Hello,

We sell science and coding sets to schools and families, and have them made under contract. We'd like a four-wheel Arduino car kit for learners of ten and up. We expect to sell 10,000 a year. It competes on price, so it must be cheap to make. A learner should build it from ready-made units with a screwdriver and a small spanner, without glue or solder, and see how it works.

The car must follow 19 mm black tape, avoid obstacles ahead and up to 90 degrees to either side, and obey an infrared handset or a phone. It should also show two lines of text. It runs indoors on desks, hard floors and short carpet, at 0.6 m/s or more, and turns on the spot within a 300 mm circle. For our storage trays it can be at most 270 mm long, 180 mm wide and 150 mm high, and weigh 1 kg with its cells.

Some things are fixed. The controller has the UNO R3 outline, holes and headers. Power comes from two 18650 cells in series, 7.4 V, each 65 to 67 mm long; they are changed without tools and charged outside the car. We want 2 hours of driving at about 8 W. Schools keep spares of the common hobby drive unit, so ours must interchange: a shaft 5.4 mm across with flats 3.7 mm apart, coming out at both sides, and two 3 mm mounting holes 17.5 mm apart, 20 mm from the shaft.

Children make mistakes. Reversed cells, a shorted lead or a car held against a wall must not burn anything.

Our maker is a general kit factory. It has printing, machining, sheet cutting, presswork, moulding and board assembly in house or nearby, and the usual suppliers of motors, electronics, castings and fasteners.

Regards,
Product manager, learning sets

**Design reasoning**

**What turning on the spot costs**

A steered axle can't turn on the spot: with 80 mm between axles and 30 degrees of lock, it still needs a radius of 80 / tan 30 = 139 mm. So the axles are fixed, all four wheels drive, and the car steers by skidding.

Skidding sets the torque. At the 1 kg limit and a friction of 0.8, the tyres resist with 9.81 x 0.8 x 0.04 m = 0.31 N m. Shared by four wheels at half the 129 mm track, that is 1.2 N each, or 0.040 N m at a 33 mm radius. A 120 mm wheelbase would need half as much again. At 80 mm the tyres stand 14 mm apart, which leaves room for a deck post between them.

Carpet that drags with a tenth of the weight needs only 0.98 N x 0.033 / 4 = 0.008 N m a wheel.

**Forty-eight to one in the hobby case**

A 130-size motor is cheap and runs on 6 V, about what the driver leaves of 7.4 V. Geared 48:1, it turns the wheel at 220 rpm, and gives 0.02 N m for hours and 0.08 N m at stall. Half that ratio would halve the stall torque to 0.04 N m, and a heavy car would stick in a turn.

A motor in line with the axle would reach to within 2 mm of the car's centreline and wall off the middle. The motor therefore lies along the car and drives a crown gear. The stages are 26/8, 36/9, 27/18 and 32/13. Each of the three spur pairs adds up to 45 teeth of module 0.5, so all share one centre distance of 11.25 mm. Two axes carry all but the motor's pinion: a 2 mm steel pin, and the output shaft, on which the idler runs loose.

The last mesh carries 0.08 / 0.008 = 10 N at stall, so its teeth engage over 2.6 mm. The stepped gears and the shaft are moulded acetal, the motor pinion nylon and the case halves ABS. At 40,000 drives a year, moulds pay. A soft PVC strap hooks over two lugs and holds the motor, which can be changed without opening the case.

**Two flat decks, 40 mm apart**

A moulded tub would need a large tool and would hide the works. Two 4 mm polycarbonate decks, milled, leave the sides open to view. Each is 233 mm long and 96 mm wide at the waist, 2.8 mm clear of the tyres. A narrow tab between the wheels on each side carries a post.

The driver sets the gap between the decks: an 11 mm standoff, a 1.6 mm board and a 24 mm heat sink leave 3.4 mm under the upper deck. Posts and standoffs are brass hexagon with M3 threads, 5.5 mm across flats like the M3 nuts; 4.7 mm would need a second spanner. They bear on the polycarbonate over a ring of only about 13 mm2, so their screws go in lightly.

**Keeping the wheels in line**

The hobby unit's holes run sideways and the deck is flat. An aluminium block, 14 x 6 x 26 mm, turns the corner. Its two deck screws stand 8 mm apart in 3.2 mm holes, so it can twist by 0.2 / 8, or 1.4 degrees; the 3.4 mm holes used elsewhere would double that. Tightened to 0.15 N m, each screw pulls about 250 N. Under a 7 mm washer that is 8 MPa on the polycarbonate.

The 66 mm wheels are ABS rims with soft elastomer tyres stretched on. They push onto the shaft's flatted ends, where narrow ribs grip the round sides, and need no screw.

**Eyes on the tape and round the corner**

Three reflective modules, 9.6 mm wide, hang under the nose at 10.5 mm pitch, almost touching. On 19 mm tape the outer two look about 1 mm past its edges, so a small drift shows at once.

Three fixed rangers would cover ahead and both sides but leave gaps. One ultrasonic ranger on a micro servo covers 90 degrees each way and sweeps the whole arc in 180 / 500 = 0.36 s. The head, about 15 g within 31 mm of its axis, has at most 0.000014 kg m2, and the servo's 0.06 N m brings it to speed in 2 ms: ample. A moulded ABS holder carries the ranger; the servo sits in a 3 mm polycarbonate plate.

**Cells, current and mistakes**

A moulded ABS box takes the two cells. Its springs are 7.6 mm long when free, and are squeezed by 1.3 mm on a 65 mm cell and 3.3 mm on a 67 mm one. The lid snaps on. A slide switch and a 4 A slow fuse sit in the box.

The L298N driver gives each side one channel, chopped at 2 A, with a resettable fuse meant to clear a lasting stall. A transistor blocks reversed cells there, and a diode does so at the controller. The driver's own regulator feeds the servo, so the controller's carries only logic, sensors, display and radio.

**Wires that a learner can trace**

The controller lies across the upper deck with its sockets to the left. A shield on it brings the sensors' signals out beside ground and supply. Three of the four UNO holes take standoffs; a screw head in the fourth would foul the ten-way socket.

The jumpers to the lower deck and the servo run as one bundle through an 18 mm hole behind the head, which passes the widest plug, 15.1 mm. The ranger's four wires hang in a slack loop, so that the head can turn.

**Order of building**

Gear motors, battery box, boards and the head on its servo arrive finished, with every soldered joint made, and the upper deck comes with its receiver fitted. The learner bolts blocks to motors and motors to the lower deck, then adds driver, line modules and posts. The upper deck follows with its display, battery box and head. A 6 mm slot in it lets the M3 screwdriver reach the driver's supply terminal before the controller covers it. Jumpers, wheels and cells come last. Wheels and lid pull off by hand for service.

**Against the brief**

- Length: met; 233 mm over the decks, about 240 mm of 270 at the head's worst angle.
- Width: met; 156 mm of 180.
- Height: met; 127 mm to the head and about 135 mm of 150 over the wires.
- Mass: 825 g is an estimate; to be weighed.
- Speed: met on charged cells; 220 rpm gives 0.76 m/s against 0.6. It falls to about 0.63 m/s when the cells are down to 6.4 V, and carpet takes 0.76 x 0.008 / 0.08 = 0.08 m/s more: missed, at 0.55. A MOSFET bridge must win back most of the L298N's 1.4 V on low cells and, by chopping, hold the motors to 6 V on full ones; speed, stall currents and gear teeth to be tested.
- Turning: met in size, as the head sweeps a 248 mm circle of 300. The 0.040 N m is twice the continuous rating and half the stall torque, so it draws about 0.85 A a side, above the 0.75 A that the fuse holds. Long spinning will heat the motors and may trip the fuse; to be tested. In the fuse's place the new bridge needs a timed cut-off that passes a turn and ends a stall.
- Running time: 2.2 Ah / 1.1 A = 2.0 h with new cells and nothing to spare; cells of 2.6 Ah must replace them, for 2.4 h, to be tested.
- Tape, obstacles, handset and phone: provided for; to be tested. The ranger looks out 115 mm above the floor and may miss low things; the buyer must say how low, and the holder be tilted to suit. The HC-06 can't reach iPhones and must give way to a Bluetooth Low Energy module.
- Text: met, with a display of two 16-character lines.
- UNO board: met; 68.6 x 53.3 mm, four holes and 32 socket ways. Drive pattern: met; 5.4 mm shaft with 3.7 mm flats at both sides, 3.1 mm holes 17.5 mm apart, 20 mm from it. Cells: met; the springs take 65 to 67 mm. Cells longer than 67 mm aren't provided for.
- Cells changed without tools and charged outside: met, as two 15 N catches hold the lid and the car has no charger, but a small child can open the lid too; it needs a second catch, held in while the lid lifts.
- Building without glue or solder: met. With one screwdriver and one small spanner: met; the learner turns only M3 screws, terminal screws with the same cross recess, and 5.5 mm hexagons. Head, servo and receiver have smaller screws, and nuts down to 3.2 mm, which would take a second screwdriver and an adjustable spanner, so they come ready fitted.
- Reversed cells and shorts: guarded; trip times to be tested. Stalls: not shown; on low cells a side may draw less than the 1.5 A or so that surely trips a 0.75 A fuse, hence the timed cut-off. Unprotected cells fit but have no cut-off of their own; the box needs a protection board that withstands reversed cells, and room for it.
- 10,000 a year: the processes suit it. Cost: not costed, so cheapness isn't shown; the maker must quote.
- Seeing how it works: boards and wires show, but the gears don't; the outer cases must be moulded clear.

Other trade-offs remain. Acrylic can crack in a fall and cut a hand, so decks and plate are polycarbonate, milled at more cost. The jumper plugs have no keys and, reversed, can overheat a module. They need keys, or on the display's and radio's bare pins to be fixed for good, and the shield wider rows; their room on the driver and through the 18 mm hole is to be checked. Without encoders the car can't hold a measured distance. The line sensors hang 6 mm above the floor and touch where a ramp steeper than about 5 degrees begins.

**What must change before release**

The changes named above aren't in the model that follows, and all of them hold up its release. Still to be worked out are the MOSFET bridge's board, current limit and cut-off time, the holder's tilt, the second catch's spring and its place on the lid, the protection board's circuit and its room in the battery box, and the keyed plugs with shield rows to suit.

design.py (build123d, millimetres) builds the pieces and their assembly, and ends with product, the parts list, where each made piece names the folder of its shop programs. Its other words: bodies: what moves as one, the first standing still; joins: how the copies of a body hold; joints: a tree, each at 0 in the pose drawn; stops: copies that meet at the end of a range; couples: gears, screws, belts and cables; rolls: how it runs on the floor; cables: drawn only; order: each copy with the way it comes from, and how far; show: about six seconds of the product at work; along: threaded on before the wire is fixed; yearly: how many are made in a year; spec: the ratings, loads, sizes and flows of such a product; drives: what moves each axis; tools: tool points with their payload. Part 1 of 3:

FILE: design.py
"""Four-wheel-drive teaching robot: two polycarbonate decks, four gear motors, a panning ultrasonic head and an UNO controller.

The nose points to -x and the car's left side to -y; the origin is on the floor, midway between the axles.
"""

import math
from collections import namedtuple

from build123d import *


ON_BASE = (Align.CENTER, Align.CENTER, Align.MIN)
SIDES = (-1, 1)
draft = 1
least_draft = 0.6
shut_off = 3  # where the mould's halves close on each other
inside_r, rib_root_r = 0.7, 0.4  # half a wall in the mouldings' inside corners, a quarter at their ribs
lead_in = 0.3

# Chassis
axle_x, axle_z = 40, 33
deck_t, lower_z, post_h = 4, 16, 40
lower_top = lower_z + deck_t
upper_z = lower_top + post_h
upper_top = upper_z + deck_t
nose_r, waist_y, arch_x = 76.5, 48, 77
tab_w, lower_tab_y, upper_tab_y = 8, 61.5, 67
post_x, post_y, tab_post_y = 84.5, 54.5, 57  # the tabs' posts take screws like the others
post_spots = [(x, side * y) for x, y in ((-post_x, post_y), (0, tab_post_y), (post_x, post_y)) for side in SIDES]
cable_hole_x, cable_hole_d = 56, 18
deck_hole, m3_hole, m2_hole, m16_hole = 3.4, 3.2, 2.2, 1.8
m3, m3_pitch, m3_core = 3, 0.5, 2.5
hex_af, hex_chamfer, standoff_h = 5.5, 0.5, 11  # the M3 nuts' spanner fits the hexagons too
post_thread, post_drill = 7, 9
washer_d, washer_t = 7, 0.5  # under the motor blocks' screws
driver_slot = (10, 6)  # a screwdriver's way through the upper deck to the supply terminal

# Gearbox, TT pattern: the origin is on the output shaft, the motor lies along +x and the wheel along +z
gear_y = 38.5
case_half, case_r, case_corner, case_wall, case_floor = 9.3, 11.2, 5, 1.2, 1.3
bulkhead_x, cradle_x, cradle_half = 25.4, 36, 8.7
bolt_x, bolt_gap, bolt_hole = 20, 17.5, 3.1  # TT mounting holes
case_screw_x, case_screw_y, case_screw_sink = 22.6, 5.2, 2
peg_spots = [(x, side * y) for x, y in ((-8.1, 8.1), (7.2, 9.1)) for side in SIDES]
lug_x, lug_w, lug_l, lug_h, lug_lip, lug_window = 30.4, 5.4, 3.6, 1.9, 0.6, 1.1
nose_tab_l, nose_tab_w = 5, 5
strap_t, strap_w, strap_r, strap_web, strap_pad, strap_pad_l, strap_slot = 0.8, 12, 2, 3, 16.4, 6, (4.6, 6)
can_d, can_flats, can_l, cap_l, cap_boss_d, cap_boss_l = 20, 15, 20, 5, 10, 2.4  # 130-size motor
motor_shaft_d, motor_shaft_l, motor_tag_y = 2, 9.5, 7.2
knurl_d, knurl_ribs, pinion_bore = 2.2, 8, 1.98
strap_back = bulkhead_x + can_l + cap_l
strap_hook = lug_x + 0.3  # the strap is cut short, and pulls the motor home
shaft_d, shaft_flats, shaft_half, flats_l, shaft_core = 5.4, 3.7, 18.5, 8, 1.8  # TT wheel shaft

# Gear train, 48:1 in four stages, greased; the teeth are long, and the backlash comes off the wheels
module, pressure_angle, backlash = 0.5, 20, 0.1
Gear = namedtuple("Gear", "teeth shift addendum dedendum z0 z1 thinned", defaults=(0,))
motor_pinion = Gear(8, 0.5, 0.9, 1.3, 0, 4)
crown_wheel = Gear(26, -0.5, 1.15, 1.2, -2.85, -1.68, backlash)
crown_pinion = Gear(9, 0.45, 0.95, 1.45, crown_wheel.z0, 1.1)
idler_wheel = Gear(36, -0.45, 1.25, 1.2, -1.25, 0.65, backlash)
idler_pinion = Gear(18, 0, 1.1, 1.3, idler_wheel.z1, 4.8)
second_wheel = Gear(27, 0, 1.1, 1.3, 3, 4.8, backlash)
second_pinion = Gear(13, 0.3, 1.05, 1.3, second_wheel.z1, 7.8)  # the last stage is wide, to bear a stall
output_wheel = Gear(32, -0.3, 1.1, 1.25, 5.15, 7.75, backlash)
pin_x = module * (crown_pinion.teeth + idler_wheel.teeth) / 2
pin_d, pin_l, pin_z, nub_top = 2, 18, -7, 12
pin_grip, pin_seat, gear_bore = 1.97, 2.04, 2.1  # the pin is pressed into the outer half, and the inner half slides onto it
journal_play, end_play = 0.07, 0.1  # a side; along the axis
crown_radii, crown_r, crown_disc, crown_foot, crown_room = (6.3, 7.1), 7.2, 1.4, -5, 0.3
second_foot = crown_pinion.z1 + end_play

# Motor block
block_w, block_t, block_h, block_screw_gap, block_thread = 14, 6, 2 * (axle_z - lower_top), 8, 8
block_x, block_y = axle_x + bolt_x, gear_y - case_half - block_t / 2

# Wheel: the origin is in its middle plane and +z points outward
wheel_y, wheel_w, tyre_r = 64.5, 26, 33
lip_r, lip_t, seat_r, seat_z, well_r, rim_wall = 26.3, 1.3, 25, 8.5, 23.1, 1.5
spokes, hub_face, spoke_tip_face, spoke_back = 5, 10.8, 8.8, 3.7
window_r, spoke_taper, window_corner, dimple_r = 9.5, 10, 5, 14
dish_r, dish_floor, cap_r, cap_top = 9, 6.3, 5, 8.8
hub_r, hub_end = 4.3, gear_y + shaft_half - flats_l - wheel_y
hub_play, rib_grip, rib_l, rib_arc, rib_angle = 0.1, 0.08, 5.5, 10, 25  # the socket slides on, and four ribs grip with about 45 N
tread_pitches, tread_depth = 22, 1
bulge, sidewall_rings, ring_h = 0.5, (29, 27.7), 0.15
heel_grip, toe_grip = 0.1, 0.9  # the beads are stretched onto their seats
spoke_angles = (59.5, 96.5, 20, 45)  # front left, rear left, rear right, front right

# Head: an SG90 servo in a plate on the nose
pan_x, pan_angle, pan_range = -92.8, 65, 90
plate_t, plate_x, plate_y = 3, (-107.5, -68), (-11.5, 21)
plate_screws = [(x, 17) for x in (-103.5, -87.75, -72)]
servo_z = upper_top + plate_t
servo_l, servo_w, servo_mid, servo_depth, servo_top, servo_tower = 22.5, 12, 5.25, 16, 6.8, 11
ear_l, ear_t, ear_gap = 32.3, 2.5, 28
servo_screws = [(pan_x + servo_mid + side * ear_gap / 2, 0) for side in SIDES]
spline_d, spline_teeth, spline_top = 4.8, 20, 15
horn_z, horn_top, horn_arm, horn_screw_y = 12, 17, 16, 10.5
holder_t, holder_front, holder_back, holder_h = 3, -7.5, 6, 43
holder_w, holder_neck, holder_step, holder_window, holder_sill, holder_lintel = 50, 32, 19, 18, 6, 27
foot_hole, spline_access = 1.9, 5
ranger_l, ranger_w, ranger_t, ranger_z, ranger_gap = 45.5, 20.5, 1.2, 31.3, 2.5
ranger_holes = [(sx * 20.75, sy * 8.25) for sx in SIDES for sy in SIDES]
transducer_d, transducer_h, transducer_x, transducer_pins = 16, 12, 13, 10

# Boards. A strip is a row of 2.54 mm pins, or of 5 mm terminals, in its board's coordinates.
Strip = namedtuple("Strip", "poles x y angle under", defaults=(0, False))
pcb_t, pitch, pin_w, pin_hole = 1.6, 2.54, 0.64, 1
header_h, header_pin, header_tail, socket_h, elbow_h, elbow_gap, plug_l = 2.5, 6, 3, 8.5, 5, 1.3, 14
terminal_pitch, terminal_d, terminal_h, terminal_entry, terminal_hole = 5, 7.6, 10, 3.6, 1.3

# Controller and shield: UNO R3 outline, holes and headers
uno_x, uno_y = 10, -30.5
uno_outline = [(0, 0), (66.04, 0), (66.04, 2.54), (68.58, 5.08), (68.58, 37.85), (66.04, 40.39), (66.04, 51.82), (64.52, 53.34), (0, 53.34)]
uno_holes = [(13.97, 2.54), (66.04, 7.62), (66.04, 35.56), (15.24, 50.8)]
uno_strips = {"high": Strip(10, 30.226, 50.8), "low": Strip(8, 54.61, 50.8), "power": Strip(8, 36.83, 2.54), "analog": Strip(6, 57.15, 2.54)}
usb_spot, usb_size, usb_mouth, usb_liner = (-6.3, 38.1), (16.3, 12, 10.9), 9, 0.6  # USB-B socket
jack_spot, jack_size, jack_axis = (-3.3, 7.6), (14.2, 9, 11), 6.5  # DC-005 barrel jack, 5.5 x 2.1
usb_pins, usb_tabs = [(15, -1.25), (15, 1.25), (13, 1.25), (13, -1.25)], [(10.3, 6.02), (10.3, -6.02)]  # USB-B: VBUS, D-, D+, GND; the shell's lugs
usb_leg_hole, usb_lug_hole = 0.95, 2.3
jack_pins, jack_turns, jack_slot = [(13.7, 0), (7.7, 0), (10.7, -4.7)], (90, 90, 0), (3, 1)  # DC-005: centre pin, sleeve, switch
usb_legs, usb_lugs, jack_legs = ([(at[0] + x, at[1] + y) for x, y in pins] for at, pins in ((usb_spot, usb_pins), (usb_spot, usb_tabs), (jack_spot, jack_pins)))
barrel_d, barrel_bore, barrel_depth = 5.5, 2.1, 8.5
shield_x, shield_y, shield_hole = (13.5, 70.5), (-4, 53.34), (16, 50.3)
digital_x, digital_y, analog_x, analog_y = 19.05, 31.75, 26.67, 19.05
shield_strips = {
    **{name: Strip(3, digital_x + k * pitch, digital_y, 90) for k, name in enumerate(("receiver", "line left", "line middle", "line right"), 3)},
    **{name: Strip(3, analog_x + k * pitch, analog_y, 90) for k, name in enumerate(("trigger", "echo", "servo", "servo supply"))},
    "driver": Strip(6, digital_x + 9.5 * pitch, digital_y + pitch),
    "display": Strip(4, analog_x + 7 * pitch, analog_y, 90),
    "radio": Strip(4, analog_x + 14 * pitch, analog_y, 90),
    "link": Strip(2, 22.5, 8.5),
}
shield_terminal = Strip(2, 22.2, 1.5, -90)

# Motor driver, L298N module pattern
driver_w, driver_hole_gap = 43, 37
driver_holes = [(sx * driver_hole_gap / 2, sy * driver_hole_gap / 2) for sx in SIDES for sy in SIDES]
driver_strip = Strip(6, 7.4, -18)
driver_terminals = {"left": Strip(2, -17.5, -4, -90), "right": Strip(2, 17.5, -4, 90), "supply": Strip(3, -7.95, -17.5)}
sink_y, sink_w, sink_d, sink_h, sink_base, sink_fins, fin_t = 6.5, 23, 14, 24, 4, 6, 1.1
bridge_screw_z, bridge_tab = 18.5, 1.6
bridge_legs = [((k - 7) * pitch / 2, -4.5 if k % 2 else -4.5 - 2 * pitch) for k in range(15)]  # Multiwatt 15, from the tab's back

# Line modules, under the nose, and the infrared receiver
line_x, line_pitch, line_spacer = -98, 10.5, 2
line_ends, line_w, line_sensor_x = (-11.5, 28.5), 9.6, -6.6
line_strip = Strip(3, 26, 0, -90)
line_sensor_legs = [(-1.27, 1.4), (1.27, 1.4), (1.27, -1.4), (-1.27, -1.4)]
receiver_x, receiver_y, receiver_spacer = -82, -37.7, 4
receiver_l, receiver_w = 20, 15.4
receiver_holes = [(-7.2, side * 5.2) for side in SIDES]
receiver_strip, receiver_eye = Strip(3, 7.2, 0, -90), Strip(3, -2.6, 0, -90)
ranger_strip = Strip(4, 0, -7, 180, True)

# Display, 1602 pattern, and the Bluetooth module
display_x, display_size, bezel_size, glass_size = 35, (36, 80), (24.2, 71.2, 7), (15, 64.5)
display_holes = [(sx * 15.5, sy * 37.5) for sx in SIDES for sy in SIDES]
adapter_pins = (-5, -32.5, -6)
radio_x, radio_y, radio_size, tie_w, tie_t = -72, 33, (35.7, 15.2, 3.6), 2.5, 1

# Battery box for two 18650 cells: the origin is in the middle of its underside
box_x, box_w, box_l, box_h, lid_h, box_wall, box_corner = 80, 41, 90, 14, 8, 1.3, 2.5
cell_d, cell_l, cell_x, bay_d = 18.4, 67, 9.6, 18.7  # protected 18650
cell_z, bay_z = box_wall + 0.1 + cell_d / 2, box_wall + 0.1 + bay_d / 2
box_screw_y, cradle_ys, partition_ys, partition_t = 20, (-10, 12), (-33.9, 40), 1.2
contact_t, contact_gap, contact_r, contact_w, contact_top = 0.3, 1.5, 0.4, 11, 14.1
contact_foot, contact_z, contact_hole, contact_hole_z = 2.2, 8, 1.5, 10  # the ends of the inner and the outer leg, and the solder hole
contact_face, bridge_contact_w = contact_gap / 2 + contact_t, contact_w + 2 * cell_x
latch_z, latch_w, latch_h, latch_barb, latch_window = 3.8, 3, 2, 0.4, (3.6, 2.4)  # each contact snaps over a nub on its partition
latch_sill, bridge_windows = latch_z - 0.1, (-cell_x, cell_x)
pip_d, pip_h = 3, 0.5  # a pip on each cell's axis stands ahead of the nub, and reaches a flat-top cell's cap
spring_d, spring_wire, spring_coils, spring_free = 6.8, 0.7, 2.5, 7.6  # it presses on the standard 18650 of 65 mm as on the protected one
spring_l = partition_ys[1] - partition_ys[0] - 2 * contact_face - pip_h - cell_l
catch_x, catch_w, catch_z, catch_barb, catch_angle, tongue_t = -5.3, 8, 5, 0.7, 60, 1.1
catch_y = box_l / 2 - box_wall - 0.15
tongue_y = catch_y - catch_barb - 0.1
switch_x, switch_z, switch_window = 7.5, 11.25, (8, 4.6)
switch_size, switch_travel, switch_pitch, switch_lug = (12.7, 6.4, 6.6), 2.4, 4.7, (0.4, 0.9)  # 6 A slide switch
switch_y, switch_top = -box_l / 2 + box_wall + 0.12, switch_z + switch_size[2] / 2
switch_lug_y = switch_y + switch_size[1] + switch_lug[0]
switch_half, hook_y, hook_w, hook_z, hook_barb = switch_size[0] / 2 + 0.2, -40.5, 1.8, switch_top + 0.1, 0.65  # two hooked arms hold the switch down
arm_front, shelf_x = -42.3, 2.3
fuse_d, fuse_l, fuse_wire, fuse_z = 2.8, 7.1, 0.64, 18.2
lead_notch_x, lead_notch_w, lead_notch_h = -13, 4.4, 7.2
lead_z, lead_gap, lead_tie_y = 4.75, 1.5, -41.2


def lean(height, angle=draft):
    """How far a drafted wall leans over that height."""
    return height * math.tan(math.radians(angle))


def polar(radius, angle):
    return radius * math.cos(angle), radius * math.sin(angle)


def row(poles, step=pitch):
    return [(k - (poles - 1) / 2) * step for k in range(poles)]


def strip_holes(strip, step=pitch):
    return [(strip.x + x, strip.y + y) for x, y in (polar(s, math.radians(strip.angle)) for s in row(strip.poles, step))]


# ---------------------------------------------------------------- chassis

def deck_outline(tab_y):
    with BuildSketch() as outline:
        SlotCenterToCenter(2 * axle_x, 2 * nose_r)
        with Locations(*[(0, side * (waist_y + nose_r / 2)) for side in SIDES]):
            Rectangle(2 * arch_x, nose_r, mode=Mode.SUBTRACT)
        RectangleRounded(tab_w, 2 * tab_y, 2.5)
        fillet([v for v in outline.vertices() if abs(abs(v.Y) - waist_y) < 0.01], 2)
        fillet([v for v in outline.vertices() if abs(abs(v.X) - arch_x) < 0.01 and abs(v.Y) > post_y], 1.2)
        with Locations(post_spots):
            Circle(deck_hole / 2, mode=Mode.SUBTRACT)
        with GridLocations(2 * cable_hole_x, 0, 2, 1):
            Circle(cable_hole_d / 2, mode=Mode.SUBTRACT)
    return outline.sketch


def make_lower_deck():
    with BuildPart() as deck:
        extrude(deck_outline(lower_tab_y), deck_t)
        with Locations(driver_holes + line_screws):
            Hole(deck_hole / 2)
        with Locations(block_screws):  # close holes keep the wheels in line
            Hole(m3_hole / 2)
    return deck.part


def make_upper_deck():
    with BuildPart() as deck:
        extrude(deck_outline(upper_tab_y), deck_t)
        with Locations(upper_standoffs + plate_screws + box_screws):
            Hole(deck_hole / 2)
        with Locations(receiver_screws):
            Hole(3 / 2)
        with BuildSketch():
            with Locations((pan_x + servo_mid, 0)):
                RectangleRounded(ear_l + 1.7, servo_w + 1, 2)
            with Locations((radio_x, radio_y)), GridLocations(0, radio_size[1] + 3, 1, 2):
                RectangleRounded(4, 3, 1)  # cable tie slots
            with Locations((driver_terminals["supply"].x, driver_terminals["supply"].y)):
                SlotCenterToCenter(*driver_slot)
        extrude(amount=deck_t, mode=Mode.SUBTRACT)
    return deck.part


def make_servo_plate():
    with BuildPart() as plate:
        with BuildSketch():
            with Locations((sum(plate_x) / 2, sum(plate_y) / 2)):
                RectangleRounded(plate_x[1] - plate_x[0], plate_y[1] - plate_y[0], 2)
            with Locations((pan_x + servo_mid, 0)):  # SG90 window
                RectangleRounded(servo_l + 0.5, servo_w + 0.5, 1, mode=Mode.SUBTRACT)
                SlotCenterToCenter(ear_gap, m2_hole, mode=Mode.SUBTRACT)
        extrude(amount=plate_t)
        with Locations(plate_screws):
            Hole(deck_hole / 2)
    return plate.part


def hex_pillar(length, thread, drilled):
    """Brass hexagon with an M3 thread in each end."""
    corner = hex_af / math.sqrt(3)
    with BuildPart() as pillar:
        with BuildSketch():
            RegularPolygon(hex_af / 2, 6, major_radius=False)
        extrude(amount=length)
        with BuildSketch(Plane.XZ):
            Polygon((0, 0), (corner - hex_chamfer, 0), (corner + 0.1, hex_chamfer + 0.1), (corner + 0.1, length - hex_chamfer - 0.1), (corner - hex_chamfer, length), (0, length), align=None)
        revolve(axis=Axis.Z, mode=Mode.INTERSECT)
        with Locations(Pos(0, 0, length), Rot(180, 0, 0)):
            CounterBoreHole(m3_core / 2, m3 / 2, thread, drilled)
    return pillar.part


def make_deck_post():
    return hex_pillar(post_h, post_thread, post_drill)


def make_standoff():
    return hex_pillar(standoff_h, standoff_h - 1, standoff_h)


def make_motor_block():
    with BuildPart() as block:
        Box(block_w, block_t, block_h, align=ON_BASE)
        with Locations(Pos(0, 0, block_h), Rot(180, 0, 0)), GridLocations(block_screw_gap, 0, 2, 1):
            CounterBoreHole(m3_core / 2, m3 / 2, block_thread, block_h / 2)
        with Locations(Plane.XZ), Locations((0, block_h / 2)), GridLocations(0, bolt_gap, 1, 2):
            Hole(m3_hole / 2)
    return block.part


# ---------------------------------------------------------------- gear motor

def involute(angle):
    return math.tan(angle) - angle


def half_tooth(gear, radius):
    """Half the angle that a tooth takes up at that radius."""
    alpha, pitch_r = math.radians(pressure_angle), module * gear.teeth / 2
    thickness = module * (math.pi / 2 + 2 * gear.shift * math.tan(alpha)) - gear.thinned
    return thickness / (2 * pitch_r) + involute(alpha) - involute(math.acos(min(1, pitch_r * math.cos(alpha) / radius)))


def gear_face(gear):
    """Involute spur teeth on the gear's lower face, the first one on +x."""
    pitch_r = module * gear.teeth / 2
    tip, root = pitch_r + module * (gear.shift + gear.addendum), pitch_r + module * (gear.shift - gear.dedendum)
    start = max(root, pitch_r * math.cos(math.radians(pressure_angle)))
    with BuildSketch() as tooth:
        with BuildLine():
            flank = lambda r, side: polar(r, side * half_tooth(gear, r))
            for side in SIDES:
                ThreePointArc(flank(start, side), flank((start + tip) / 2, side), flank(tip, side))
            Line(flank(tip, -1), flank(tip, 1))
            Polyline(flank(start, -1), flank(root - 0.2, -1), flank(root - 0.2, 1), flank(start, 1))
        make_face()
    with BuildSketch(Plane.XY.offset(gear.z0)) as face:
        Circle(root)
        with PolarLocations(0, gear.teeth):
            add(tooth.sketch)
    return face.sketch


def crown_tooth_section(radius):
    """At each radius a crown tooth is the rack that rolls on the motor's pinion there."""
    rolling = radius * motor_pinion.teeth / crown_wheel.teeth
    slope = math.tan(math.acos(module * motor_pinion.teeth / 2 * math.cos(math.radians(pressure_angle)) / rolling))
    half = lambda z: rolling * (math.pi / motor_pinion.teeth - half_tooth(motor_pinion, rolling)) - crown_wheel.thinned / 2 - (z + rolling) * slope
    knee = crown_wheel.z0 + 0.25
    with BuildSketch(Plane.YZ.offset(radius)) as section:
        flank = [(half(knee), crown_wheel.z0 - 0.2), (half(knee), knee), (half(crown_wheel.z1), crown_wheel.z1)]
        Polygon(*flank, *[(-y, z) for y, z in reversed(flank)], align=None)
    return section.sketch


def make_motor_pinion():
    with BuildPart() as pinion:
        extrude(gear_face(motor_pinion), motor_pinion.z1)
        with Locations((0, 0, motor_pinion.z1)):
            CounterSinkHole(pinion_bore / 2, pinion_bore / 2 + lead_in, counter_sink_angle=90)
    return pinion.part


def make_crown_gear():
    with BuildPart() as tooth:
        loft([crown_tooth_section(r) for r in crown_radii], ruled=True)
    with BuildPart() as gear:
        with Locations((0, 0, crown_wheel.z0 - crown_disc)):
            Cylinder(crown_r, crown_disc, align=ON_BASE)
        with Locations((0, 0, crown_foot)):
            Cylinder(2, crown_disc, align=ON_BASE)
        with PolarLocations(0, crown_wheel.teeth):
            add(tooth.part)
        extrude(gear_face(crown_pinion), crown_pinion.z1 - crown_pinion.z0)
        with Locations((0, 0, crown_pinion.z1)):
            CounterSinkHole(gear_bore / 2, gear_bore / 2 + lead_in, counter_sink_angle=90)
    return gear.part


def journal_r(z):
    """The output shaft's radius, which its draft widens from the inner shoulder up to the gear."""
    return shaft_d / 2 + 0.02 + lean(shaft_half - flats_l + z, least_draft)


def journal_bore(z0, z1):
    """Half the section of a bore that follows the shaft's draft, with a lead-in at its top."""
    r0, r1 = (journal_r(z) + journal_play for z in (z0, z1 - lead_in))
    with BuildSketch(Plane.XZ) as section:
        Polygon((0, z0), (r0, z0), (r1, z1 - lead_in), (r1 + lead_in, z1), (0, z1), align=None)
    return section.sketch


def make_idler_gear():
    with BuildPart() as gear:
        for stage in (idler_wheel, idler_pinion):
            extrude(gear_face(stage), stage.z1 - stage.z0)
        revolve(journal_bore(idler_wheel.z0, idler_pinion.z1), Axis.Z, mode=Mode.SUBTRACT)
    return gear.part


def make_second_gear():
    with BuildPart() as gear:
        for stage in (second_wheel, second_pinion):
            extrude(gear_face(stage), stage.z1 - stage.z0)
        with Locations((0, 0, second_foot)):
            Cylinder(2, second_wheel.z0 - second_foot, align=ON_BASE)
        with Locations((0, 0, second_pinion.z1)):
            CounterSinkHole(gear_bore / 2, gear_bore / 2 + lead_in, counter_sink_angle=90)
    return gear.part


def double_flat(d, flats, z):
    with BuildSketch(Plane.XY.offset(z)) as section:
        Circle(d / 2)
        Rectangle(2 * d, flats, mode=Mode.INTERSECT)
    return section.sketch


def shaft_end(z, undersize, length):
    """The round end with its two flats, which close in from z upward."""
    with BuildPart() as end:
        with BuildSketch(Plane.XY.offset(z)):
            Rectangle(2 * shaft_d, shaft_flats - undersize)
        extrude(amount=length, taper=least_draft)
        with Locations((0, 0, z)):
            Cylinder((shaft_d - undersize) / 2, length, align=ON_BASE, mode=Mode.INTERSECT)
    return end.part


def make_output_shaft():
    shoulder, collar_r = shaft_half - flats_l, 3.6
    under, over, end = idler_pinion.z1 + end_play, case_half - case_floor - end_play, shaft_end(shoulder, 0, flats_l)
    with BuildPart() as shaft:
        with BuildSketch(Plane.XZ):
            Polygon((0, -shoulder), (journal_r(-shoulder), -shoulder), (journal_r(under), under), (collar_r, under),
                    (collar_r, over), (journal_r(-over), over), (journal_r(-shoulder), shoulder), (0, shoulder), align=None)
        revolve(axis=Axis.Z)
        extrude(gear_face(output_wheel), output_wheel.z1 - output_wheel.z0)
        with Locations(Rot(0, 0, 0), Rot(180, 0, 0)):
            add(end)
        ends = shaft.faces().sort_by(Axis.Z)
        chamfer(ends[0].edges() + ends[-1].edges(), 0.3)
        with Locations(Rot(0, 0, 0), Rot(180, 0, 0)):  # cored from both ends
            Cone(shaft_core / 2 - lean(shaft_half, least_draft), shaft_core / 2, shaft_half, align=ON_BASE, mode=Mode.SUBTRACT)
    return shaft.part


def case_section(inset, z):
    """The gear room's outline, drawn in from the outside."""
    with BuildSketch(Plane.XY.offset(z)) as section:
        with Locations(((bulkhead_x - case_r) / 2, 0)):
            Rectangle(bulkhead_x + case_r - 2 * inset, 2 * (case_r - inset))
        fillet(section.vertices().group_by(Axis.X)[0], case_corner - inset)
    return section.sketch


def case_shell():
    """What both gearbox halves share, open toward -z: gear room, bosses, motor cradle, nose tab and the strap's hook."""
    room_h = case_half - case_floor
    with BuildPart() as cradle:
        with BuildSketch(Plane.YZ.offset(bulkhead_x - 1)):
            Circle(case_r - 0.05)
        extrude(amount=cradle_x - bulkhead_x + 1)
        with BuildSketch(Plane.YZ.offset(bulkhead_x - 1)):
            Circle(can_d / 2 + 0.05)
            Rectangle(2 * can_d, can_flats + 0.1, mode=Mode.INTERSECT)
        extrude(amount=cradle_x, mode=Mode.SUBTRACT)
        with BuildSketch():
            Rectangle(2 * cradle_x, 2 * can_d)
        extrude(amount=cradle_half, taper=draft, mode=Mode.INTERSECT)
    with BuildPart() as shell:
        extrude(case_section(0, 0), case_half, taper=draft)
        fillet(shell.edges().group_by(Axis.Z)[-1], 0.5)
        add(cradle.part)
        extrude(case_section(case_wall, 0), room_h, taper=draft, mode=Mode.SUBTRACT)
        for side in SIDES:
            for (x, y), r in (((bolt_x, bolt_gap / 2 - 0.4), 2.35), ((case_screw_x - 0.1, case_screw_y), 2.35)):
                with Locations((x, side * y)):
                    Cone(r, r + lean(room_h), room_h + 0.2, align=ON_BASE)
            with BuildSketch():
                with Locations((bolt_x + 2.3, side * (case_screw_y + 2.6))):
                    Rectangle(4.6, 5.2)
            extrude(amount=room_h + 0.2, taper=-draft)
        with Locations(peg_spots):
            Cone(1.75, 1.75 + lean(room_h), room_h + 0.2, align=ON_BASE)
        with Locations((-case_r - nose_tab_l / 2 + 0.25, 0)):
            Box(nose_tab_l + 0.5, nose_tab_w, case_floor, align=ON_BASE)
        with Locations((-case_r - nose_tab_l / 2, 0)):
            Hole(1.3)
        with Locations(Plane.YZ.offset(bulkhead_x)):  # seat of the motor's bearing boss
            Cylinder(3.05, 4.6, mode=Mode.SUBTRACT)
        with Locations((lug_x - lug_window / 2, 0, cradle_half)):  # window under the hook
            Box(lug_window, lug_w, 4, mode=Mode.SUBTRACT)
        with BuildSketch(Plane.XZ):
            with Locations((lug_x, cradle_half)):
                Polygon((0, 0), (lug_l, 0), (lug_l, 0.5), (1.2, lug_h), (-lug_lip, lug_h), (-lug_lip, strap_t + 0.1), (0, strap_t + 0.1), align=None)
        extrude(amount=lug_w / 2, both=True)
        with Locations((bolt_x, 0)), GridLocations(0, bolt_gap, 1, 2):
            Cone(bolt_hole / 2 + lean(case_half, least_draft), bolt_hole / 2, case_half, align=ON_BASE, mode=Mode.SUBTRACT)
    return shell.part


def make_outer_case():
    shell, nub_z, floor = case_shell(), second_pinion.z1 + end_play, case_half - case_floor
    shaft_hole = journal_r(-floor) + journal_play
    with BuildPart() as case:
        add(shell)
        with Locations((pin_x, 0, nub_z)):  # nub that grips the gear pin
            Cylinder(2, nub_top - nub_z, align=ON_BASE)
            with Locations(Rot(180, 0, 0)):
                CounterSinkHole(pin_grip / 2, pin_grip / 2 + lead_in, pin_z + pin_l - nub_z, 90)
        with Locations(Pos(0, 0, floor) * Rot(180, 0, 0)):
            CounterSinkHole(shaft_hole, shaft_hole + lead_in, counter_sink_angle=90)
        with Locations(peg_spots):
            Cone(0.83, 0.78, 2.5, align=ON_BASE, mode=Mode.SUBTRACT)
            Cone(0.83 + lead_in, 0.73, lead_in + 0.1, align=ON_BASE, mode=Mode.SUBTRACT)
        with Locations((case_screw_x, 0, case_half)), GridLocations(0, 2 * case_screw_y, 1, 2):
            CounterBoreHole(0.95, 1.75, case_screw_sink)
    return case.part


def make_inner_case():
    shell, floor, boss_top = case_shell(), case_floor - case_half, idler_wheel.z0 - end_play
    relief_z = crown_wheel.z0 - crown_disc - crown_room
    with BuildPart() as boss:  # the shaft's bearing, cut back round the crown gear
        with Locations((0, 0, floor)):
            Cone(4.1, 3.95, boss_top - floor, align=ON_BASE)
        with Locations((pin_x, 0, relief_z)):
            Cone(crown_r + crown_room, crown_r + crown_room + lean(boss_top - relief_z, least_draft), boss_top - relief_z, align=ON_BASE, mode=Mode.SUBTRACT)
    with BuildPart() as case:
        add(shell, rotation=(180, 0, 0))
        add(boss.part)
        revolve(journal_bore(-case_half, boss_top), Axis.Z, mode=Mode.SUBTRACT)
        with Locations((pin_x, 0, floor)):  # the crown gear's teeth thrust it onto this boss
            Cylinder(2, crown_foot - floor, align=ON_BASE)
        with Locations((pin_x, 0, crown_foot)):
            CounterSinkHole(pin_seat / 2, pin_seat / 2 + lead_in, crown_foot - pin_z + 0.3, 90)
        with Locations(peg_spots):
            Cone(0.76, 0.68, 2, align=ON_BASE)
        with Locations((case_screw_x, 0)), GridLocations(0, 2 * case_screw_y, 1, 2):
            Hole(0.65, 7.5)
    return case.part


def make_motor_strap():
    """Clear strip that goes round the end cap and hooks on both gearbox halves."""
    back, start, straight = strap_back, strap_hook - strap_web, cradle_half - strap_r
    with BuildPart() as strap:
        with BuildSketch(Plane.XZ):
            with Locations((back / 2, 0)):
                RectangleRounded(back + 2 * strap_t, 2 * (cradle_half + strap_t), strap_r + strap_t)
                RectangleRounded(back, 2 * cradle_half, strap_r, mode=Mode.SUBTRACT)
        extrude(amount=strap_pad / 2, both=True)
        with BuildSketch(Plane.YZ.offset(start)):
            Rectangle(strap_w, 3 * cradle_half)
        extrude(amount=back, mode=Mode.INTERSECT)
        with BuildSketch(Plane.YZ.offset(back)):
            edge = [(strap_w / 2, -straight), (strap_pad / 2, -strap_pad_l / 2), (strap_pad / 2, strap_pad_l / 2), (strap_w / 2, straight)]
            Polygon(*edge, *[(-y, -z) for y, z in edge], align=None)
        extrude(amount=strap_t)
        with Locations(Plane.YZ.offset(back)):
            Cylinder(cap_boss_d / 2 + 0.1, 4, mode=Mode.SUBTRACT)
        with Locations((strap_hook + strap_slot[0] / 2, 0)):
            Box(*strap_slot, 3 * cradle_half, mode=Mode.SUBTRACT)
    return strap.part


def can_section(inset, z):
    with BuildSketch(Plane.XY.offset(z)) as section:
        Circle(can_d / 2 - inset)
        Rectangle(can_flats - 2 * inset, can_d, mode=Mode.INTERSECT)
    return section.sketch


def make_motor_can():
    """Steel can with its two magnets; the shaft points along +z from the front face."""
    with BuildPart() as can:
        extrude(can_section(0, -can_l), can_l)
        fillet(can.edges().group_by(Axis.Z)[-1], 0.8)
        Cylinder(3, 1.6, align=ON_BASE)
        extrude(can_section(0.6, -can_l), 4, mode=Mode.SUBTRACT)
        with Locations((0, 0, -can_l)):
            Cylinder(6.6, can_l - 1, align=ON_BASE, mode=Mode.SUBTRACT)
        Hole(motor_shaft_d / 2 + 0.02)
    return can.part


def make_motor_cap():
    with BuildPart() as cap:
        extrude(can_section(0, -can_l - cap_l), cap_l)
        fillet(cap.edges().group_by(Axis.Z)[0], 1.5)
        with Locations((0, 0, -can_l - cap_l - cap_boss_l)):
            Cylinder(cap_boss_d / 2, cap_boss_l, align=ON_BASE)
        with Locations((0, 0, -can_l)):
            CounterBoreHole(motor_shaft_d / 2 + 0.02, 5.5, cap_l - 1.2)
        with Locations((can_flats / 2 + 0.5, 0, -can_l - 1.5)), GridLocations(0, 2 * motor_tag_y, 1, 2):  # solder tags
            Box(5, 0.4, 2)
    return cap.part


def make_motor_rotor():
    tail = can_l + cap_l + cap_boss_l + 0.8
    with BuildPart() as rotor:
        with BuildSketch(Plane.XY.offset(-14)):  # three poles
            Circle(6.3)
            with PolarLocations(5.2, 3):
                Rectangle(4, 1.6, mode=Mode.SUBTRACT)
        extrude(amount=10)
        with BuildSketch(Plane.XZ):  # shaft, winding heads and commutator
            r = motor_shaft_d / 2
            Polygon((0, -tail), (r, -tail), (r, -23.7), (2, -23.7), (2, -17), (4.5, -16.5), (4.5, -1.8), (2, -1.1), (r, -1.1),
                    (r, motor_shaft_l - lead_in), (r - lead_in, motor_shaft_l), (0, motor_shaft_l), align=None)
        revolve(axis=Axis.Z)
        with BuildSketch(Plane.XY.offset(motor_shaft_l - 3.5)):  # straight knurl under the pinion
            with PolarLocations(0, knurl_ribs):
                Polygon((0.8, -0.2), (knurl_d / 2, 0), (0.8, 0.2), align=None)
        extrude(amount=3)
    return rotor.part


# ---------------------------------------------------------------- wheel

def rim_window(z, grow):
    """One of the five openings, on -x, opposite a spoke."""
    with BuildSketch(Plane.XY.offset(z)) as window:
        half = math.radians(180 / spokes + spoke_taper)
        apex = -window_r + grow / math.sin(half)
        Polygon((apex, 0), *[(apex - x, y) for x, y in (polar(tyre_r, -half), polar(tyre_r, half))], align=None)
        fillet(window.vertices().sort_by(Axis.X)[-1], window_corner + grow)
    return window.sketch


def both_sides(section, *points):
    """These corners of a wheel's section, each side of its middle plane."""
    return [v for v in section.vertices() if any(math.dist((v.X, abs(v.Y)), point) < 0.01 for point in points)]


def make_rim():
    half, bore_r, socket = wheel_w / 2, well_r - rim_wall, shaft_end(hub_end, -hub_play, flats_l + 0.5)
    dish_back = dish_floor - rim_wall
    hub_root_r = hub_r + lean(dish_back - hub_end, least_draft)
    with BuildPart() as opening:
        loft([rim_window(0, 0), rim_window(half, lean(half, 2))], ruled=True)
    with BuildPart() as hollow:  # each spoke is cored from behind
        with BuildSketch():
            Polygon((10.4, -3.8), (21.3, -1.9), (21.3, 1.9), (10.4, 3.8), align=None)
        extrude(amount=hub_face, taper=2)
        with BuildSketch(Plane.XZ):
            Polygon((dish_r, hub_face - rim_wall), (seat_r, spoke_tip_face - rim_wall), (seat_r, half), (dish_r, half), align=None)
        extrude(amount=dish_r, both=True, mode=Mode.SUBTRACT)
        fillet(hollow.edges().filter_by_position(Axis.Z, 1, half), inside_r)
    with BuildPart() as recess:  # behind the dish, round the hub
        with BuildSketch(Plane.XZ) as section:
            Polygon((hub_r + lean(-hub_end, least_draft), 0), (dish_r - 0.3, 0), (dish_r - 0.5, dish_back), (hub_root_r, dish_back), align=None)
            fillet(section.vertices().group_by(Axis.Y)[-1], inside_r)
        revolve(axis=Axis.Z)
    with BuildPart() as rib:  # a narrow land in the socket, ramped at its mouth
        crest, end = (shaft_d - rib_grip) / 2, hub_end + flats_l + 0.5
        with BuildSketch(Plane.XZ):
            Polygon((crest + 0.2, end - rib_l - 1.5), (crest + 0.2, end), (crest, end), (crest, end - rib_l), align=None)
        revolve(axis=Axis.Z, revolution_arc=rib_arc)
    with BuildPart() as rim:
        with BuildSketch(Plane.XZ):  # dished centre with its cap
            Polygon((0, spoke_back), (well_r - 0.5, spoke_back), (well_r - 0.5, seat_z - 1.5), (seat_r - 1, seat_z - 0.5), (seat_r - 1, spoke_tip_face), (dish_r + 0.6, hub_face), (dish_r, hub_face - 0.3),
                    (dish_r - 0.8, dish_floor), (cap_r + 0.2, dish_floor), (cap_r, cap_top - 0.5), (cap_r - 0.5, cap_top), (0, cap_top), align=None)
        revolve(axis=Axis.Z)
        with PolarLocations(0, spokes):
            add([opening.part, hollow.part], mode=Mode.SUBTRACT)
        add(recess.part, mode=Mode.SUBTRACT)
        with BuildSketch(Plane.XZ) as barrel:  # barrel: a lip and a bead seat each side of the well
            outside = [(well_r, 0), (well_r, seat_z - 2), (seat_r, seat_z - 0.6), (seat_r, half - lip_t), (lip_r, half - lip_t + 0.1), (lip_r, half - 0.3), (lip_r - 0.3, half)]
            inside = [(seat_r - 0.3, half), (seat_r - 0.6, half - 0.4), (seat_r - 1.2, half - 0.4), (seat_r - rim_wall, seat_z + 0.1), (bore_r + lean(seat_z), seat_z - 1), (bore_r, spoke_back)]
            Polygon(*outside[1:], *inside, *[(r, -z) for r, z in reversed(outside[1:] + inside[:-1])], align=None)
            fillet(both_sides(barrel, (well_r, seat_z - 2), (seat_r, half - lip_t)), inside_r)  # under the tyre
        revolve(axis=Axis.Z)
        with Locations((0, 0, hub_end)):
            Cone(hub_r, hub_root_r, dish_back - hub_end, align=ON_BASE)
        add(socket, mode=Mode.SUBTRACT)  # TT wheel shaft
        chamfer(rim.faces().sort_by(Axis.Z)[0].inner_wires()[0].edges(), 0.3)
        for side in SIDES:
            with PolarLocations(0, 2, side * rib_angle - rib_arc / 2):
                add(rib.part)
        loft([double_flat(5, 3.3, hub_end + flats_l), double_flat(4.6, 3, cap_top - rim_wall)], ruled=True, mode=Mode.SUBTRACT)
        with Locations((0, 0, dish_floor)), PolarLocations((cap_r + dish_r) / 2 - 0.3, spokes, 180 / spokes):  # dummy wheel studs
            Cone(0.75, 0.6, 1.2, align=ON_BASE)
        with Locations((0, 0, hub_face - 1)), PolarLocations(dimple_r, spokes):  # a dimple in each spoke
            Cone(0.3, 0.9, 1, align=ON_BASE, mode=Mode.SUBTRACT)
    return rim.part


def tread_blocks():
    """One pitch of the maze: an S-shaped block on the crown, and two nested U-shaped blocks on each shoulder."""
    crown = [(0.2, -1.6), (-3.6, -1.9), (-3.6, 5.6), (0.6, 7.2), (3.8, 4.8), (-0.2, 3.3)]
    sipe = [(-2.5, -0.7), (-1.4, -0.7), (-1.4, 4.1), (1.6, 5.1), (0.6, 5.9), (-2.5, 4.8)]
    outer = [(-3.9, 14), (-3.9, 8.4), (-1.8, 6.9), (3.9, 8.4), (3.9, 14), (2.6, 14), (2.6, 9.4), (-1.5, 8.4), (-2.6, 9.2), (-2.6, 14)]
    inner = [(-1.6, 14), (-1.6, 9.8), (1.6, 10.2), (1.6, 14), (0.5, 14), (0.5, 11.3), (-0.5, 11.3), (-0.5, 14)]
    stagger, face = 0.56 * 360 / tread_pitches, Plane.YZ.offset(tyre_r - 5)
    with BuildPart() as blocks:
        with BuildSketch(face):
            Polygon(*crown, *[(-u, -v) for u, v in crown], align=None)
            with PolarLocations(0, 2):
                Polygon(*sipe, align=None, mode=Mode.SUBTRACT)
        extrude(amount=6)
        for side in SIDES:
            with BuildSketch(Plane(Rot(90 - 90 * side, 0, 0) * Rot(0, 0, stagger) * face.location)):
                Polygon(*outer, align=None)
                Polygon(*inner, align=None)
            extrude(amount=6)
        with BuildSketch(Plane.XZ):
            section = [(tyre_r - drop, z) for drop, z in ((0, 9), (0.2, 10.8), (0.7, 12.1), (1.5, 12.9), (2.6, 12.9), (2.6, 11.6), (1.8, 8))]
            Polygon(*section, *[(r, -z) for r, z in reversed(section)], align=None)
        revolve(axis=Axis.Z, mode=Mode.INTERSECT)
    return blocks.part


def make_tyre():
    blocks, half, floor = tread_blocks(), wheel_w / 2, tyre_r - tread_depth
    with BuildPart() as tyre:
        with BuildSketch(Plane.XZ) as carcass:
            groove_floor = [(floor, 9), (floor - 0.2, 11), (floor - 0.5, 12.3), (floor - 1, half + 0.2)]
            sidewall = [(floor - 1.6, half + bulge), *[(r + dr, half + bulge + dz) for r in sidewall_rings for dr, dz in ((0.4, 0), (0.25, ring_h), (-0.25, ring_h), (-0.4, 0))], (lip_r + 0.05, half)]
            bead = [(lip_r + 0.05, half - lip_t + 0.05), (seat_r - heel_grip, half - lip_t - 0.05), (seat_r - heel_grip, seat_z + 1.7), (seat_r - toe_grip, seat_z + 1.3), (seat_r - toe_grip, seat_z - 0.6), (lip_r, seat_z)]
            lining = [(lip_r + 1, half - 2.1), (floor - 2.6, half - 2), (floor - 1.8, 8.5)]
            section = groove_floor + sidewall + bead + lining
            Polygon(*section, *[(r, -z) for r, z in reversed(section)], align=None)
            fillet(both_sides(carcass, bead[1]), inside_r)  # the heel follows the root of the rim's lip
        revolve(axis=Axis.Z)
        with PolarLocations(0, tread_pitches):
            add(blocks)
    return tyre.part


# ---------------------------------------------------------------- head

def spline_face(z):
    with BuildSketch(Plane.XY.offset(z)) as face:
        Polygon(*[polar(spline_d / 2 - 0.25 * (k % 2), k * math.pi / spline_teeth) for k in range(2 * spline_teeth)], align=None)
    return face.sketch


def make_servo_case():
    """SG90: the origin is on the output's axis, under the ears."""
    with BuildPart() as case:
        with Locations((servo_mid, 0, -servo_depth)):
            Box(servo_l, servo_w, servo_depth + servo_top, align=ON_BASE)
        fillet(case.edges().filter_by(Axis.Z), 0.8)
        with BuildSketch():
            with Locations((servo_mid, 0)):
                RectangleRounded(ear_l, servo_w, 0.8)
        extrude(amount=ear_t)
        with BuildSketch(Plane.XY.offset(servo_top)):
            Circle(servo_w / 2 - 0.1)
            SlotCenterPoint((3.5, 0), (6.2, 0), 5.4)
        extrude(amount=servo_tower - servo_top)
        chamfer(case.edges().group_by(Axis.Z)[-1], 0.4)
        for z in (4 - servo_depth, ear_t + 0.8):  # seams of the three-part case
            with BuildSketch(Plane.XY.offset(z)):
                with Locations((servo_mid, 0)):
                    Rectangle(servo_l + 1, servo_w + 1)
                    RectangleRounded(servo_l - 0.4, servo_w - 0.4, 0.6, mode=Mode.SUBTRACT)
            extrude(amount=0.3, mode=Mode.SUBTRACT)
        for side in SIDES:
            with Locations((servo_mid + side * ear_gap / 2, 0)):
                Hole(m2_hole / 2)
                with Locations((side * 1.5, 0)):
                    Box(3, 1, 3 * ear_t, mode=Mode.SUBTRACT)
        with Locations((0, 0, servo_top)):
            Cylinder(5, 3.2, align=ON_BASE, mode=Mode.SUBTRACT)
            Cylinder(spline_d / 2 + 0.05, servo_tower, align=ON_BASE, mode=Mode.SUBTRACT)
    return case.part


def make_servo_output():
    with BuildPart() as output:
        with Locations((0, 0, servo_top + 0.05)):
            Cylinder(4.8, 3.1, align=ON_BASE)
            Cylinder(spline_d / 2, servo_tower - servo_top + 0.5, align=ON_BASE)
        extrude(spline_face(servo_tower), spline_top - servo_tower)
        with Locations((0, 0, spline_top)):
            Hole(0.75, 5.5)
    return output.part


def make_servo_horn():
    with BuildPart() as horn:
        with Locations((0, 0, horn_z)):
            Cylinder(3.5, horn_top - horn_z, align=ON_BASE)
        with BuildSketch(Plane.XY.offset(horn_top - 1.6)):
            Polygon((3.3, 0), (2, horn_arm - 2), (-2, horn_arm - 2), (-3.3, 0), (-2, 2 - horn_arm), (2, 2 - horn_arm), align=None)
            with GridLocations(0, 2 * horn_arm - 4, 1, 2):
                Circle(2)
        extrude(amount=1.6)
        extrude(spline_face(horn_z), spline_top - horn_z, mode=Mode.SUBTRACT)
        with Locations((0, 0, horn_top)):
            CounterBoreHole(1.1, 2.3, 1)
        with Locations([(0, side * (horn_screw_y + step)) for side in SIDES for step in (-5, -2.5, 0, 2.5)]):
            Hole(0.6)
    return horn.part


def make_sensor_holder():
    """L-shaped holder: the foot lies on the horn, and the upright faces -x."""
    back = holder_front + holder_t
    with BuildPart() as holder:
        with BuildSketch(Plane.YZ.offset(holder_front)) as upright:
            edge = [(holder_neck / 2, 0), (holder_neck / 2, holder_step), (holder_w / 2, holder_step), (holder_w / 2, holder_h)]
            Polygon(*edge, *[(-y, z) for y, z in reversed(edge)], align=None)
            fillet([v for v in upright.vertices() if v.Y > 1], 1)
            with Locations((0, (holder_sill + holder_lintel) / 2)):
                RectangleRounded(holder_window, holder_lintel - holder_sill, 3, mode=Mode.SUBTRACT)
            with Locations([(x, ranger_z + y) for x, y in ranger_holes]):
                Circle(m16_hole / 2, mode=Mode.SUBTRACT)
        extrude(amount=holder_t)
        with BuildSketch(Plane.YZ.offset(back)):
            with Locations((0, holder_t / 2)):
                Rectangle(holder_neck, holder_t)
        extrude(amount=holder_back - back, taper=least_draft)  # the foot is drafted
        fillet(holder.edges().filter_by(Axis.Y).group_by(Axis.X)[0].sort_by(Axis.Z)[0], 2.6)
        with Locations((0, 0, holder_t)):
            Hole(spline_access / 2, holder_t + 0.5)
            with GridLocations(0, 2 * horn_screw_y, 1, 2):
                Hole(foot_hole / 2, holder_t + 0.5)
    return holder.part


def make_transducer():
    with BuildPart() as can:
        Cylinder(transducer_d / 2, transducer_h, align=ON_BASE)
        fillet(can.edges().group_by(Axis.Z)[-1], 0.6)
        with Locations((0, 0, transducer_h)):
            Hole(6.4, 1.6)
        with Locations((0, 0, -ranger_t - 0.8)), GridLocations(0, transducer_pins, 1, 2):
            Cylinder(0.4, header_tail, align=ON_BASE)
    return can.part


def make_transducer_mesh():
    with BuildPart() as mesh:
        with Locations((0, 0, transducer_h - 1.6)):
            Cylinder(6.4, 0.6, align=ON_BASE)
        with BuildSketch(Plane.XY.offset(transducer_h - 1.3)):  # woven wire
            with Locations([(x, y) for x in row(11, 1.1) for y in row(11, 1.1) if math.hypot(x, y) < 5.7]):
                Rectangle(0.7, 0.7)
        extrude(amount=0.3, mode=Mode.SUBTRACT)
    return mesh.part

# ---------------------------------------------------------------- circuit boards

def bare_board(outline, holes, thickness=pcb_t, slots=()):
    """holes: the places of the holes of each diameter. slots: the place and angle of each slot for the jack's lugs."""
    with BuildPart() as board:
        with BuildSketch():
            Polygon(*outline, align=None)
            for d, spots in holes:
                with Locations(spots):
                    Circle(d / 2, mode=Mode.SUBTRACT)
            for at, angle in slots:
                with Locations(at):
                    SlotOverall(*jack_slot, rotation=angle, mode=Mode.SUBTRACT)
        extrude(amount=thickness)
    return board.part


def corners(xs, ys):
    return [(xs[0], ys[0]), (xs[1], ys[0]), (xs[1], ys[1]), (xs[0], ys[1])]


def centred(length, width):
    return corners((-length / 2, length / 2), (-width / 2, width / 2))


def pin_holes(*strips):
    return pin_hole, [spot for strip in strips for spot in strip_holes(strip)]


def terminal_holes(*strips):
    return terminal_hole, [spot for strip in strips for spot in strip_holes(strip, terminal_pitch)]


def make_controller_board():
    return bare_board(uno_outline, [(m3_hole, uno_holes), pin_holes(*uno_strips.values()), (usb_leg_hole, usb_legs), (usb_lug_hole, usb_lugs)], slots=zip(jack_legs, jack_turns))


def make_shield_board():
    return bare_board(corners(shield_x, shield_y), [(m2_hole, [shield_hole]), pin_holes(*uno_strips.values(), *shield_strips.values()), terminal_holes(shield_terminal)])


def make_driver_board():
    legs = [(x, sink_y + y) for x, y in bridge_legs]
    return bare_board(centred(driver_w, driver_w), [(m3_hole, driver_holes), pin_holes(driver_strip), terminal_holes(*driver_terminals.values()), (1.1, legs)])


def make_line_board():
    legs = [(line_sensor_x + x, y) for x, y in line_sensor_legs]
    return bare_board(corners(line_ends, (-line_w / 2, line_w / 2)), [(m3_hole, [(0, 0)]), pin_holes(line_strip), (0.8, legs)])


def make_receiver_board():
    return bare_board(centred(receiver_l, receiver_w), [(m2_hole, receiver_holes), pin_holes(receiver_strip, receiver_eye)])


def make_ranger_board():
    legs = [(sx * transducer_x, sy * transducer_pins / 2) for sx in SIDES for sy in SIDES]
    return bare_board(centred(ranger_l, ranger_w), [(m16_hole, ranger_holes), pin_holes(ranger_strip), (pin_hole, legs)], ranger_t)


def sink_section():
    with BuildSketch() as section:
        with Locations((0, sink_base / 2)):
            Rectangle(sink_w, sink_base)
        with Locations((0, sink_d / 2)), GridLocations((sink_w - fin_t) / (sink_fins - 1), 0, sink_fins, 1):
            Rectangle(fin_t, sink_d)
    return section.sketch


def make_heat_sink():
    with BuildPart() as sink:
        extrude(sink_section(), sink_h)
        with Locations(Plane.XZ), Locations((0, bridge_screw_z)):
            Hole(m3 / 2, sink_base)
    return sink.part


def make_bridge_chip():
    """L298N in Multiwatt 15: the back of its tab is at y = 0."""
    with BuildPart() as chip:
        with Locations((0, -2.25, 4)):
            Box(20, 4.5, 10.7, align=ON_BASE)
        with Locations((0, -bridge_tab / 2, 4)):
            Box(20, bridge_tab, 17.5, align=ON_BASE)
        with Locations(Plane.XZ), Locations((0, bridge_screw_z)):
            Hole(1.9)
        for x, y in bridge_legs:
            with BuildSketch(Plane.YZ.offset(x - 0.35)):
                Polygon((y - 0.25, -header_tail), (y + 0.25, -header_tail), (y + 0.25, 2), (-2.7, 3), (-2.7, 4.2), (-3.2, 4.2), (-3.2, 3.4), (y - 0.25, 2.4), align=None)
            extrude(amount=0.7)
    return chip.part


def header_base(poles):
    with BuildSketch() as base:
        with GridLocations(pitch, 0, poles, 1):
            RegularPolygon(1.25, 8, major_radius=False, rotation=22.5)
        Rectangle((poles - 1) * pitch, 1.2)
    return base.sketch


def make_header(poles):
    with BuildPart() as header:
        extrude(header_base(poles), header_h)
        with Locations((0, 0, -header_tail)), GridLocations(pitch, 0, poles, 1):
            Box(pin_w, pin_w, header_tail + header_h + header_pin, align=ON_BASE)
    return header.part


def make_elbow_header(poles):
    """Its pins rise and turn toward +y."""
    with BuildPart() as header:
        extrude(header_base(poles), header_h)
        with GridLocations(pitch, 0, poles, 1):
            with Locations((0, 0, -header_tail)):
                Box(pin_w, pin_w, header_tail + elbow_h + pin_w / 2, align=ON_BASE)
            with Locations((0, (elbow_gap + header_pin) / 2, elbow_h)):
                Box(pin_w, elbow_gap + header_pin, pin_w)
    return header.part


def make_socket(poles):
    with BuildPart() as socket:
        Box(poles * pitch, 2.5, socket_h, align=ON_BASE)
        with GridLocations(pitch, 0, poles, 1):
            with Locations((0, 0, -header_tail)):
                Box(pin_w, 0.4, header_tail, align=ON_BASE)
            with Locations((0, 0, socket_h - header_pin - 0.5)):
                Box(pin_w - 0.02, pin_w - 0.02, socket_h, align=ON_BASE, mode=Mode.SUBTRACT)
    return socket.part


def make_plug(poles):
    """Jumper housing: the mouth is at z = 0 and the wires leave the top."""
    with BuildPart() as plug:
        Box(poles * pitch - 0.1, 2.44, plug_l, align=ON_BASE)
        with GridLocations(pitch, 0, poles, 1):
            Box(pin_w - 0.02, pin_w - 0.02, header_pin + 0.5, align=ON_BASE, mode=Mode.SUBTRACT)
            with Locations((0, 0, plug_l)):
                Hole(0.8, 3)
            with Locations((0, -1.22, 6)):
                Box(1.4, 0.6, 2, mode=Mode.SUBTRACT)
        for x in row(poles - 1):
            with Locations((x, 0, 0)), GridLocations(0, 2.44, 1, 2):
                Box(0.3, 0.4, plug_l, align=ON_BASE, mode=Mode.SUBTRACT)
    return plug.part


def make_link():
    with BuildPart() as link:
        Box(2 * pitch - 0.1, 2.44, 7, align=ON_BASE)
        with GridLocations(pitch, 0, 2, 1):
            Box(pin_w - 0.02, pin_w - 0.02, 7, align=ON_BASE, mode=Mode.SUBTRACT)
        with Locations((0, 0, 7)):
            Box(3.4, 1.4, 1.6, mode=Mode.SUBTRACT)
    return link.part


def make_terminal(poles):
    """Screw terminal; the wires enter from -y."""
    half = terminal_d / 2
    with BuildPart() as block:
        with BuildSketch(Plane.YZ):
            Polygon((-half, 0), (half, 0), (half, 7), (half - 1.2, terminal_h), (1.2 - half, terminal_h), (-half, 7), align=None)
        extrude(amount=poles * terminal_pitch / 2, both=True)
        with GridLocations(terminal_pitch, 0, poles, 1):
            with Locations((0, 0, terminal_h)):
                Hole(1.9, 4)
            with Locations((0, -1, terminal_entry)):
                Box(3.4, terminal_d - 1.6, 4.8, mode=Mode.SUBTRACT)
            Hole(0.5, terminal_entry)
            with Locations((0, -half / 2)):  # the slit that the leg came in by
                Box(0.7, half, terminal_entry, align=ON_BASE, mode=Mode.SUBTRACT)
        with Locations([(x, side * (half - 1.5), terminal_h) for x in row(poles - 1, terminal_pitch) for side in SIDES]):  # notches between the poles
            Box(0.5, 1.2, 0.8, mode=Mode.SUBTRACT)
    return block.part


def make_terminal_clamp():
    with BuildPart() as clamp:
        with Locations((0, -0.5, terminal_entry)):
            Box(3.4, 5, 4.8)
        with Locations((0, -1, terminal_entry - 0.2)):
            Box(2.6, 5, 2.6, mode=Mode.SUBTRACT)
        with Locations((0, 0, terminal_entry + 2.4)):
            Cylinder(1.75, 3, align=ON_BASE)
        with Locations((0, 0, terminal_entry + 5.4)), PolarLocations(0, 2, angular_range=180):  # the M3 screws' cross recess
            Box(3, 0.66, 2.4, mode=Mode.SUBTRACT)
        with Locations((0, 0, -header_tail)):
            Cylinder(0.5, header_tail + 1.3, align=ON_BASE)
    return clamp.part


def usb_opening(inset, x):
    """The USB-B outline, with its two bevelled corners at the top."""
    with BuildSketch(Plane.YZ.offset(x)) as opening:
        edge = [(4.9 - inset, 1 + inset), (4.9 - inset, 8 - inset / 2), (3.2 - inset / 2, 9.9 - inset)]
        Polygon(*edge, *[(-y, z) for y, z in reversed(edge)], align=None)
    return opening.sketch


def make_usb_shell():
    """USB-B socket: the mouth is at x = 0 and faces -x."""
    length, width, height = usb_size
    with BuildPart() as shell:
        with Locations((length / 2, 0)):
            Box(length, width, height, align=ON_BASE)
        fillet(shell.edges().filter_by(Axis.X), 0.5)
        extrude(usb_opening(0, 0), usb_mouth, mode=Mode.SUBTRACT)
        with Locations((length - 3, 0, height)):  # seam of the folded back
            Box(0.3, width, 0.5, mode=Mode.SUBTRACT)
        with Locations([(x, side * width / 2, z) for x, z in ((10.5, 8.2), (11.5, 2.6), (14.5, 5.5)) for side in SIDES]):  # lances that hold the insert
            Box(1.4, 0.7, 1.4, mode=Mode.SUBTRACT)
        with Locations((0, 0, -header_tail)):
            with Locations(usb_pins):
                Box(0.5, 0.5, header_tail, align=ON_BASE)
            with Locations(usb_tabs):
                Box(1.6, 0.5, header_tail + 2, align=ON_BASE)
    return shell.part


def make_usb_insert():
    tongue_z, tongue_h = 5.6, 3.2
    with BuildPart() as tongue:
        with Locations((4.6, 0, tongue_z)):
            Box(7.2, 5.6, tongue_h)
        chamfer(tongue.edges().group_by(Axis.X)[0], 0.4)
        with Locations([(4.6, y, tongue_z + side * tongue_h / 2) for _, y in usb_pins[:2] for side in SIDES]):  # the four contacts' slots
            Box(6.4, 1, 0.8, mode=Mode.SUBTRACT)
    with BuildPart() as insert:
        extrude(usb_opening(0, usb_liner), usb_mouth - usb_liner)
        extrude(usb_opening(usb_liner, 0), usb_mouth - 1, mode=Mode.SUBTRACT)
        add(tongue.part)
    return insert.part


def make_power_jack():
    """The mouth is at x = 0 and faces -x."""
    length, width, height = jack_size
    with BuildPart() as jack:
        with BuildSketch(Plane.YZ):
            with Locations((0, jack_axis / 2)):
                Rectangle(width, jack_axis)
            with Locations((0, jack_axis)):
                Circle(width / 2 - 0.3)
        extrude(amount=length)
        with Locations((1.75, 0)):
            Box(3.5, width, height, align=ON_BASE)
        with BuildSketch(Plane.YZ):
            with Locations((0, jack_axis)):
                Circle(3.15)
                Circle(barrel_bore / 2 + 0.01, mode=Mode.SUBTRACT)
        extrude(amount=barrel_depth, mode=Mode.SUBTRACT)
        for (x, y), angle in zip(jack_pins, jack_turns):
            with Locations(Pos(x, y, -header_tail) * Rot(0, 0, angle)):
                Box(2.4, 0.5, header_tail + 3, align=ON_BASE)
    return jack.part


def make_plug_barrel():
    """5.5 x 2.1 barrel, with its tip at z = 0."""
    with BuildPart() as barrel:
        Cylinder(barrel_d / 2, barrel_depth + 2, align=ON_BASE)
        Cylinder(barrel_bore / 2, barrel_depth + 0.5, align=ON_BASE, mode=Mode.SUBTRACT)
    return barrel.part


def make_plug_grip():
    start = barrel_depth + 2
    with BuildPart() as grip:
        with BuildSketch(Plane.XY.offset(start)):
            RegularPolygon(4.5, 8, major_radius=False, rotation=22.5)
        extrude(amount=18)
        chamfer(grip.edges().group_by(Axis.Z)[0], 0.8)
        with Locations((0, 0, start + 18)):
            Cone(3.2, 2.4, 13, align=ON_BASE)
        for k in range(5):  # ribs of the strain relief
            with Locations((0, 0, start + 19.5 + 2.5 * k)):
                Cylinder(4.3 - 0.28 * k, 1.5, align=ON_BASE)
        with Locations((0, 0, start + 31)):
            Hole(1.8, 4)
    return grip.part


def make_line_sensor():
    with BuildPart() as sensor:
        Box(4.9, 6.4, 5.6, align=ON_BASE)
        with Locations((0, 0, 5.15)), GridLocations(0, 2.8, 1, 2):
            Sphere(1.35)
        with Locations((0, 0, -header_tail)), Locations(line_sensor_legs):
            Box(0.45, 0.45, header_tail, align=ON_BASE)
    return sensor.part


def make_receiver_eye():
    """Shielded infrared receiver on three legs; it looks along -y."""
    lens, lens_r = (0, -1.3, 6.9), 2.3
    with BuildPart() as cross:  # the shield's two straps over the lens
        with Locations(lens):
            with Locations(Rot(0, 45, 0), Rot(0, -45, 0)):
                Box(0.45, 3 * lens_r, 3 * lens_r)
            Sphere(lens_r + 0.3, mode=Mode.INTERSECT)
    with BuildPart() as eye:
        with Locations((0, 0, 2.5)):
            Box(6.8, 3.6, 8, align=ON_BASE)
        fillet(eye.edges().filter_by(Axis.Y).group_by(Axis.Z)[-1], 1.2)
        with Locations((0, -1.8, lens[2])):  # the shield's window
            Box(5.4, 0.5, 5.4, mode=Mode.SUBTRACT)
        with Locations(lens):
            Sphere(lens_r)
        add(cross.part)
        with Locations((0, 0, -header_tail)), GridLocations(pitch, 0, 3, 1):
            Box(0.66, 0.66, header_tail + 2.5, align=ON_BASE)
    return eye.part


def make_display_board():
    with BuildPart() as board:
        with BuildSketch():
            RectangleRounded(*display_size, 1)
            with Locations(display_holes):
                Circle(m3_hole / 2, mode=Mode.SUBTRACT)
            with Locations((-15.5, -13)), GridLocations(0, pitch, 1, 16):
                Circle(pin_hole / 2, mode=Mode.SUBTRACT)
        extrude(amount=pcb_t)
    return board.part
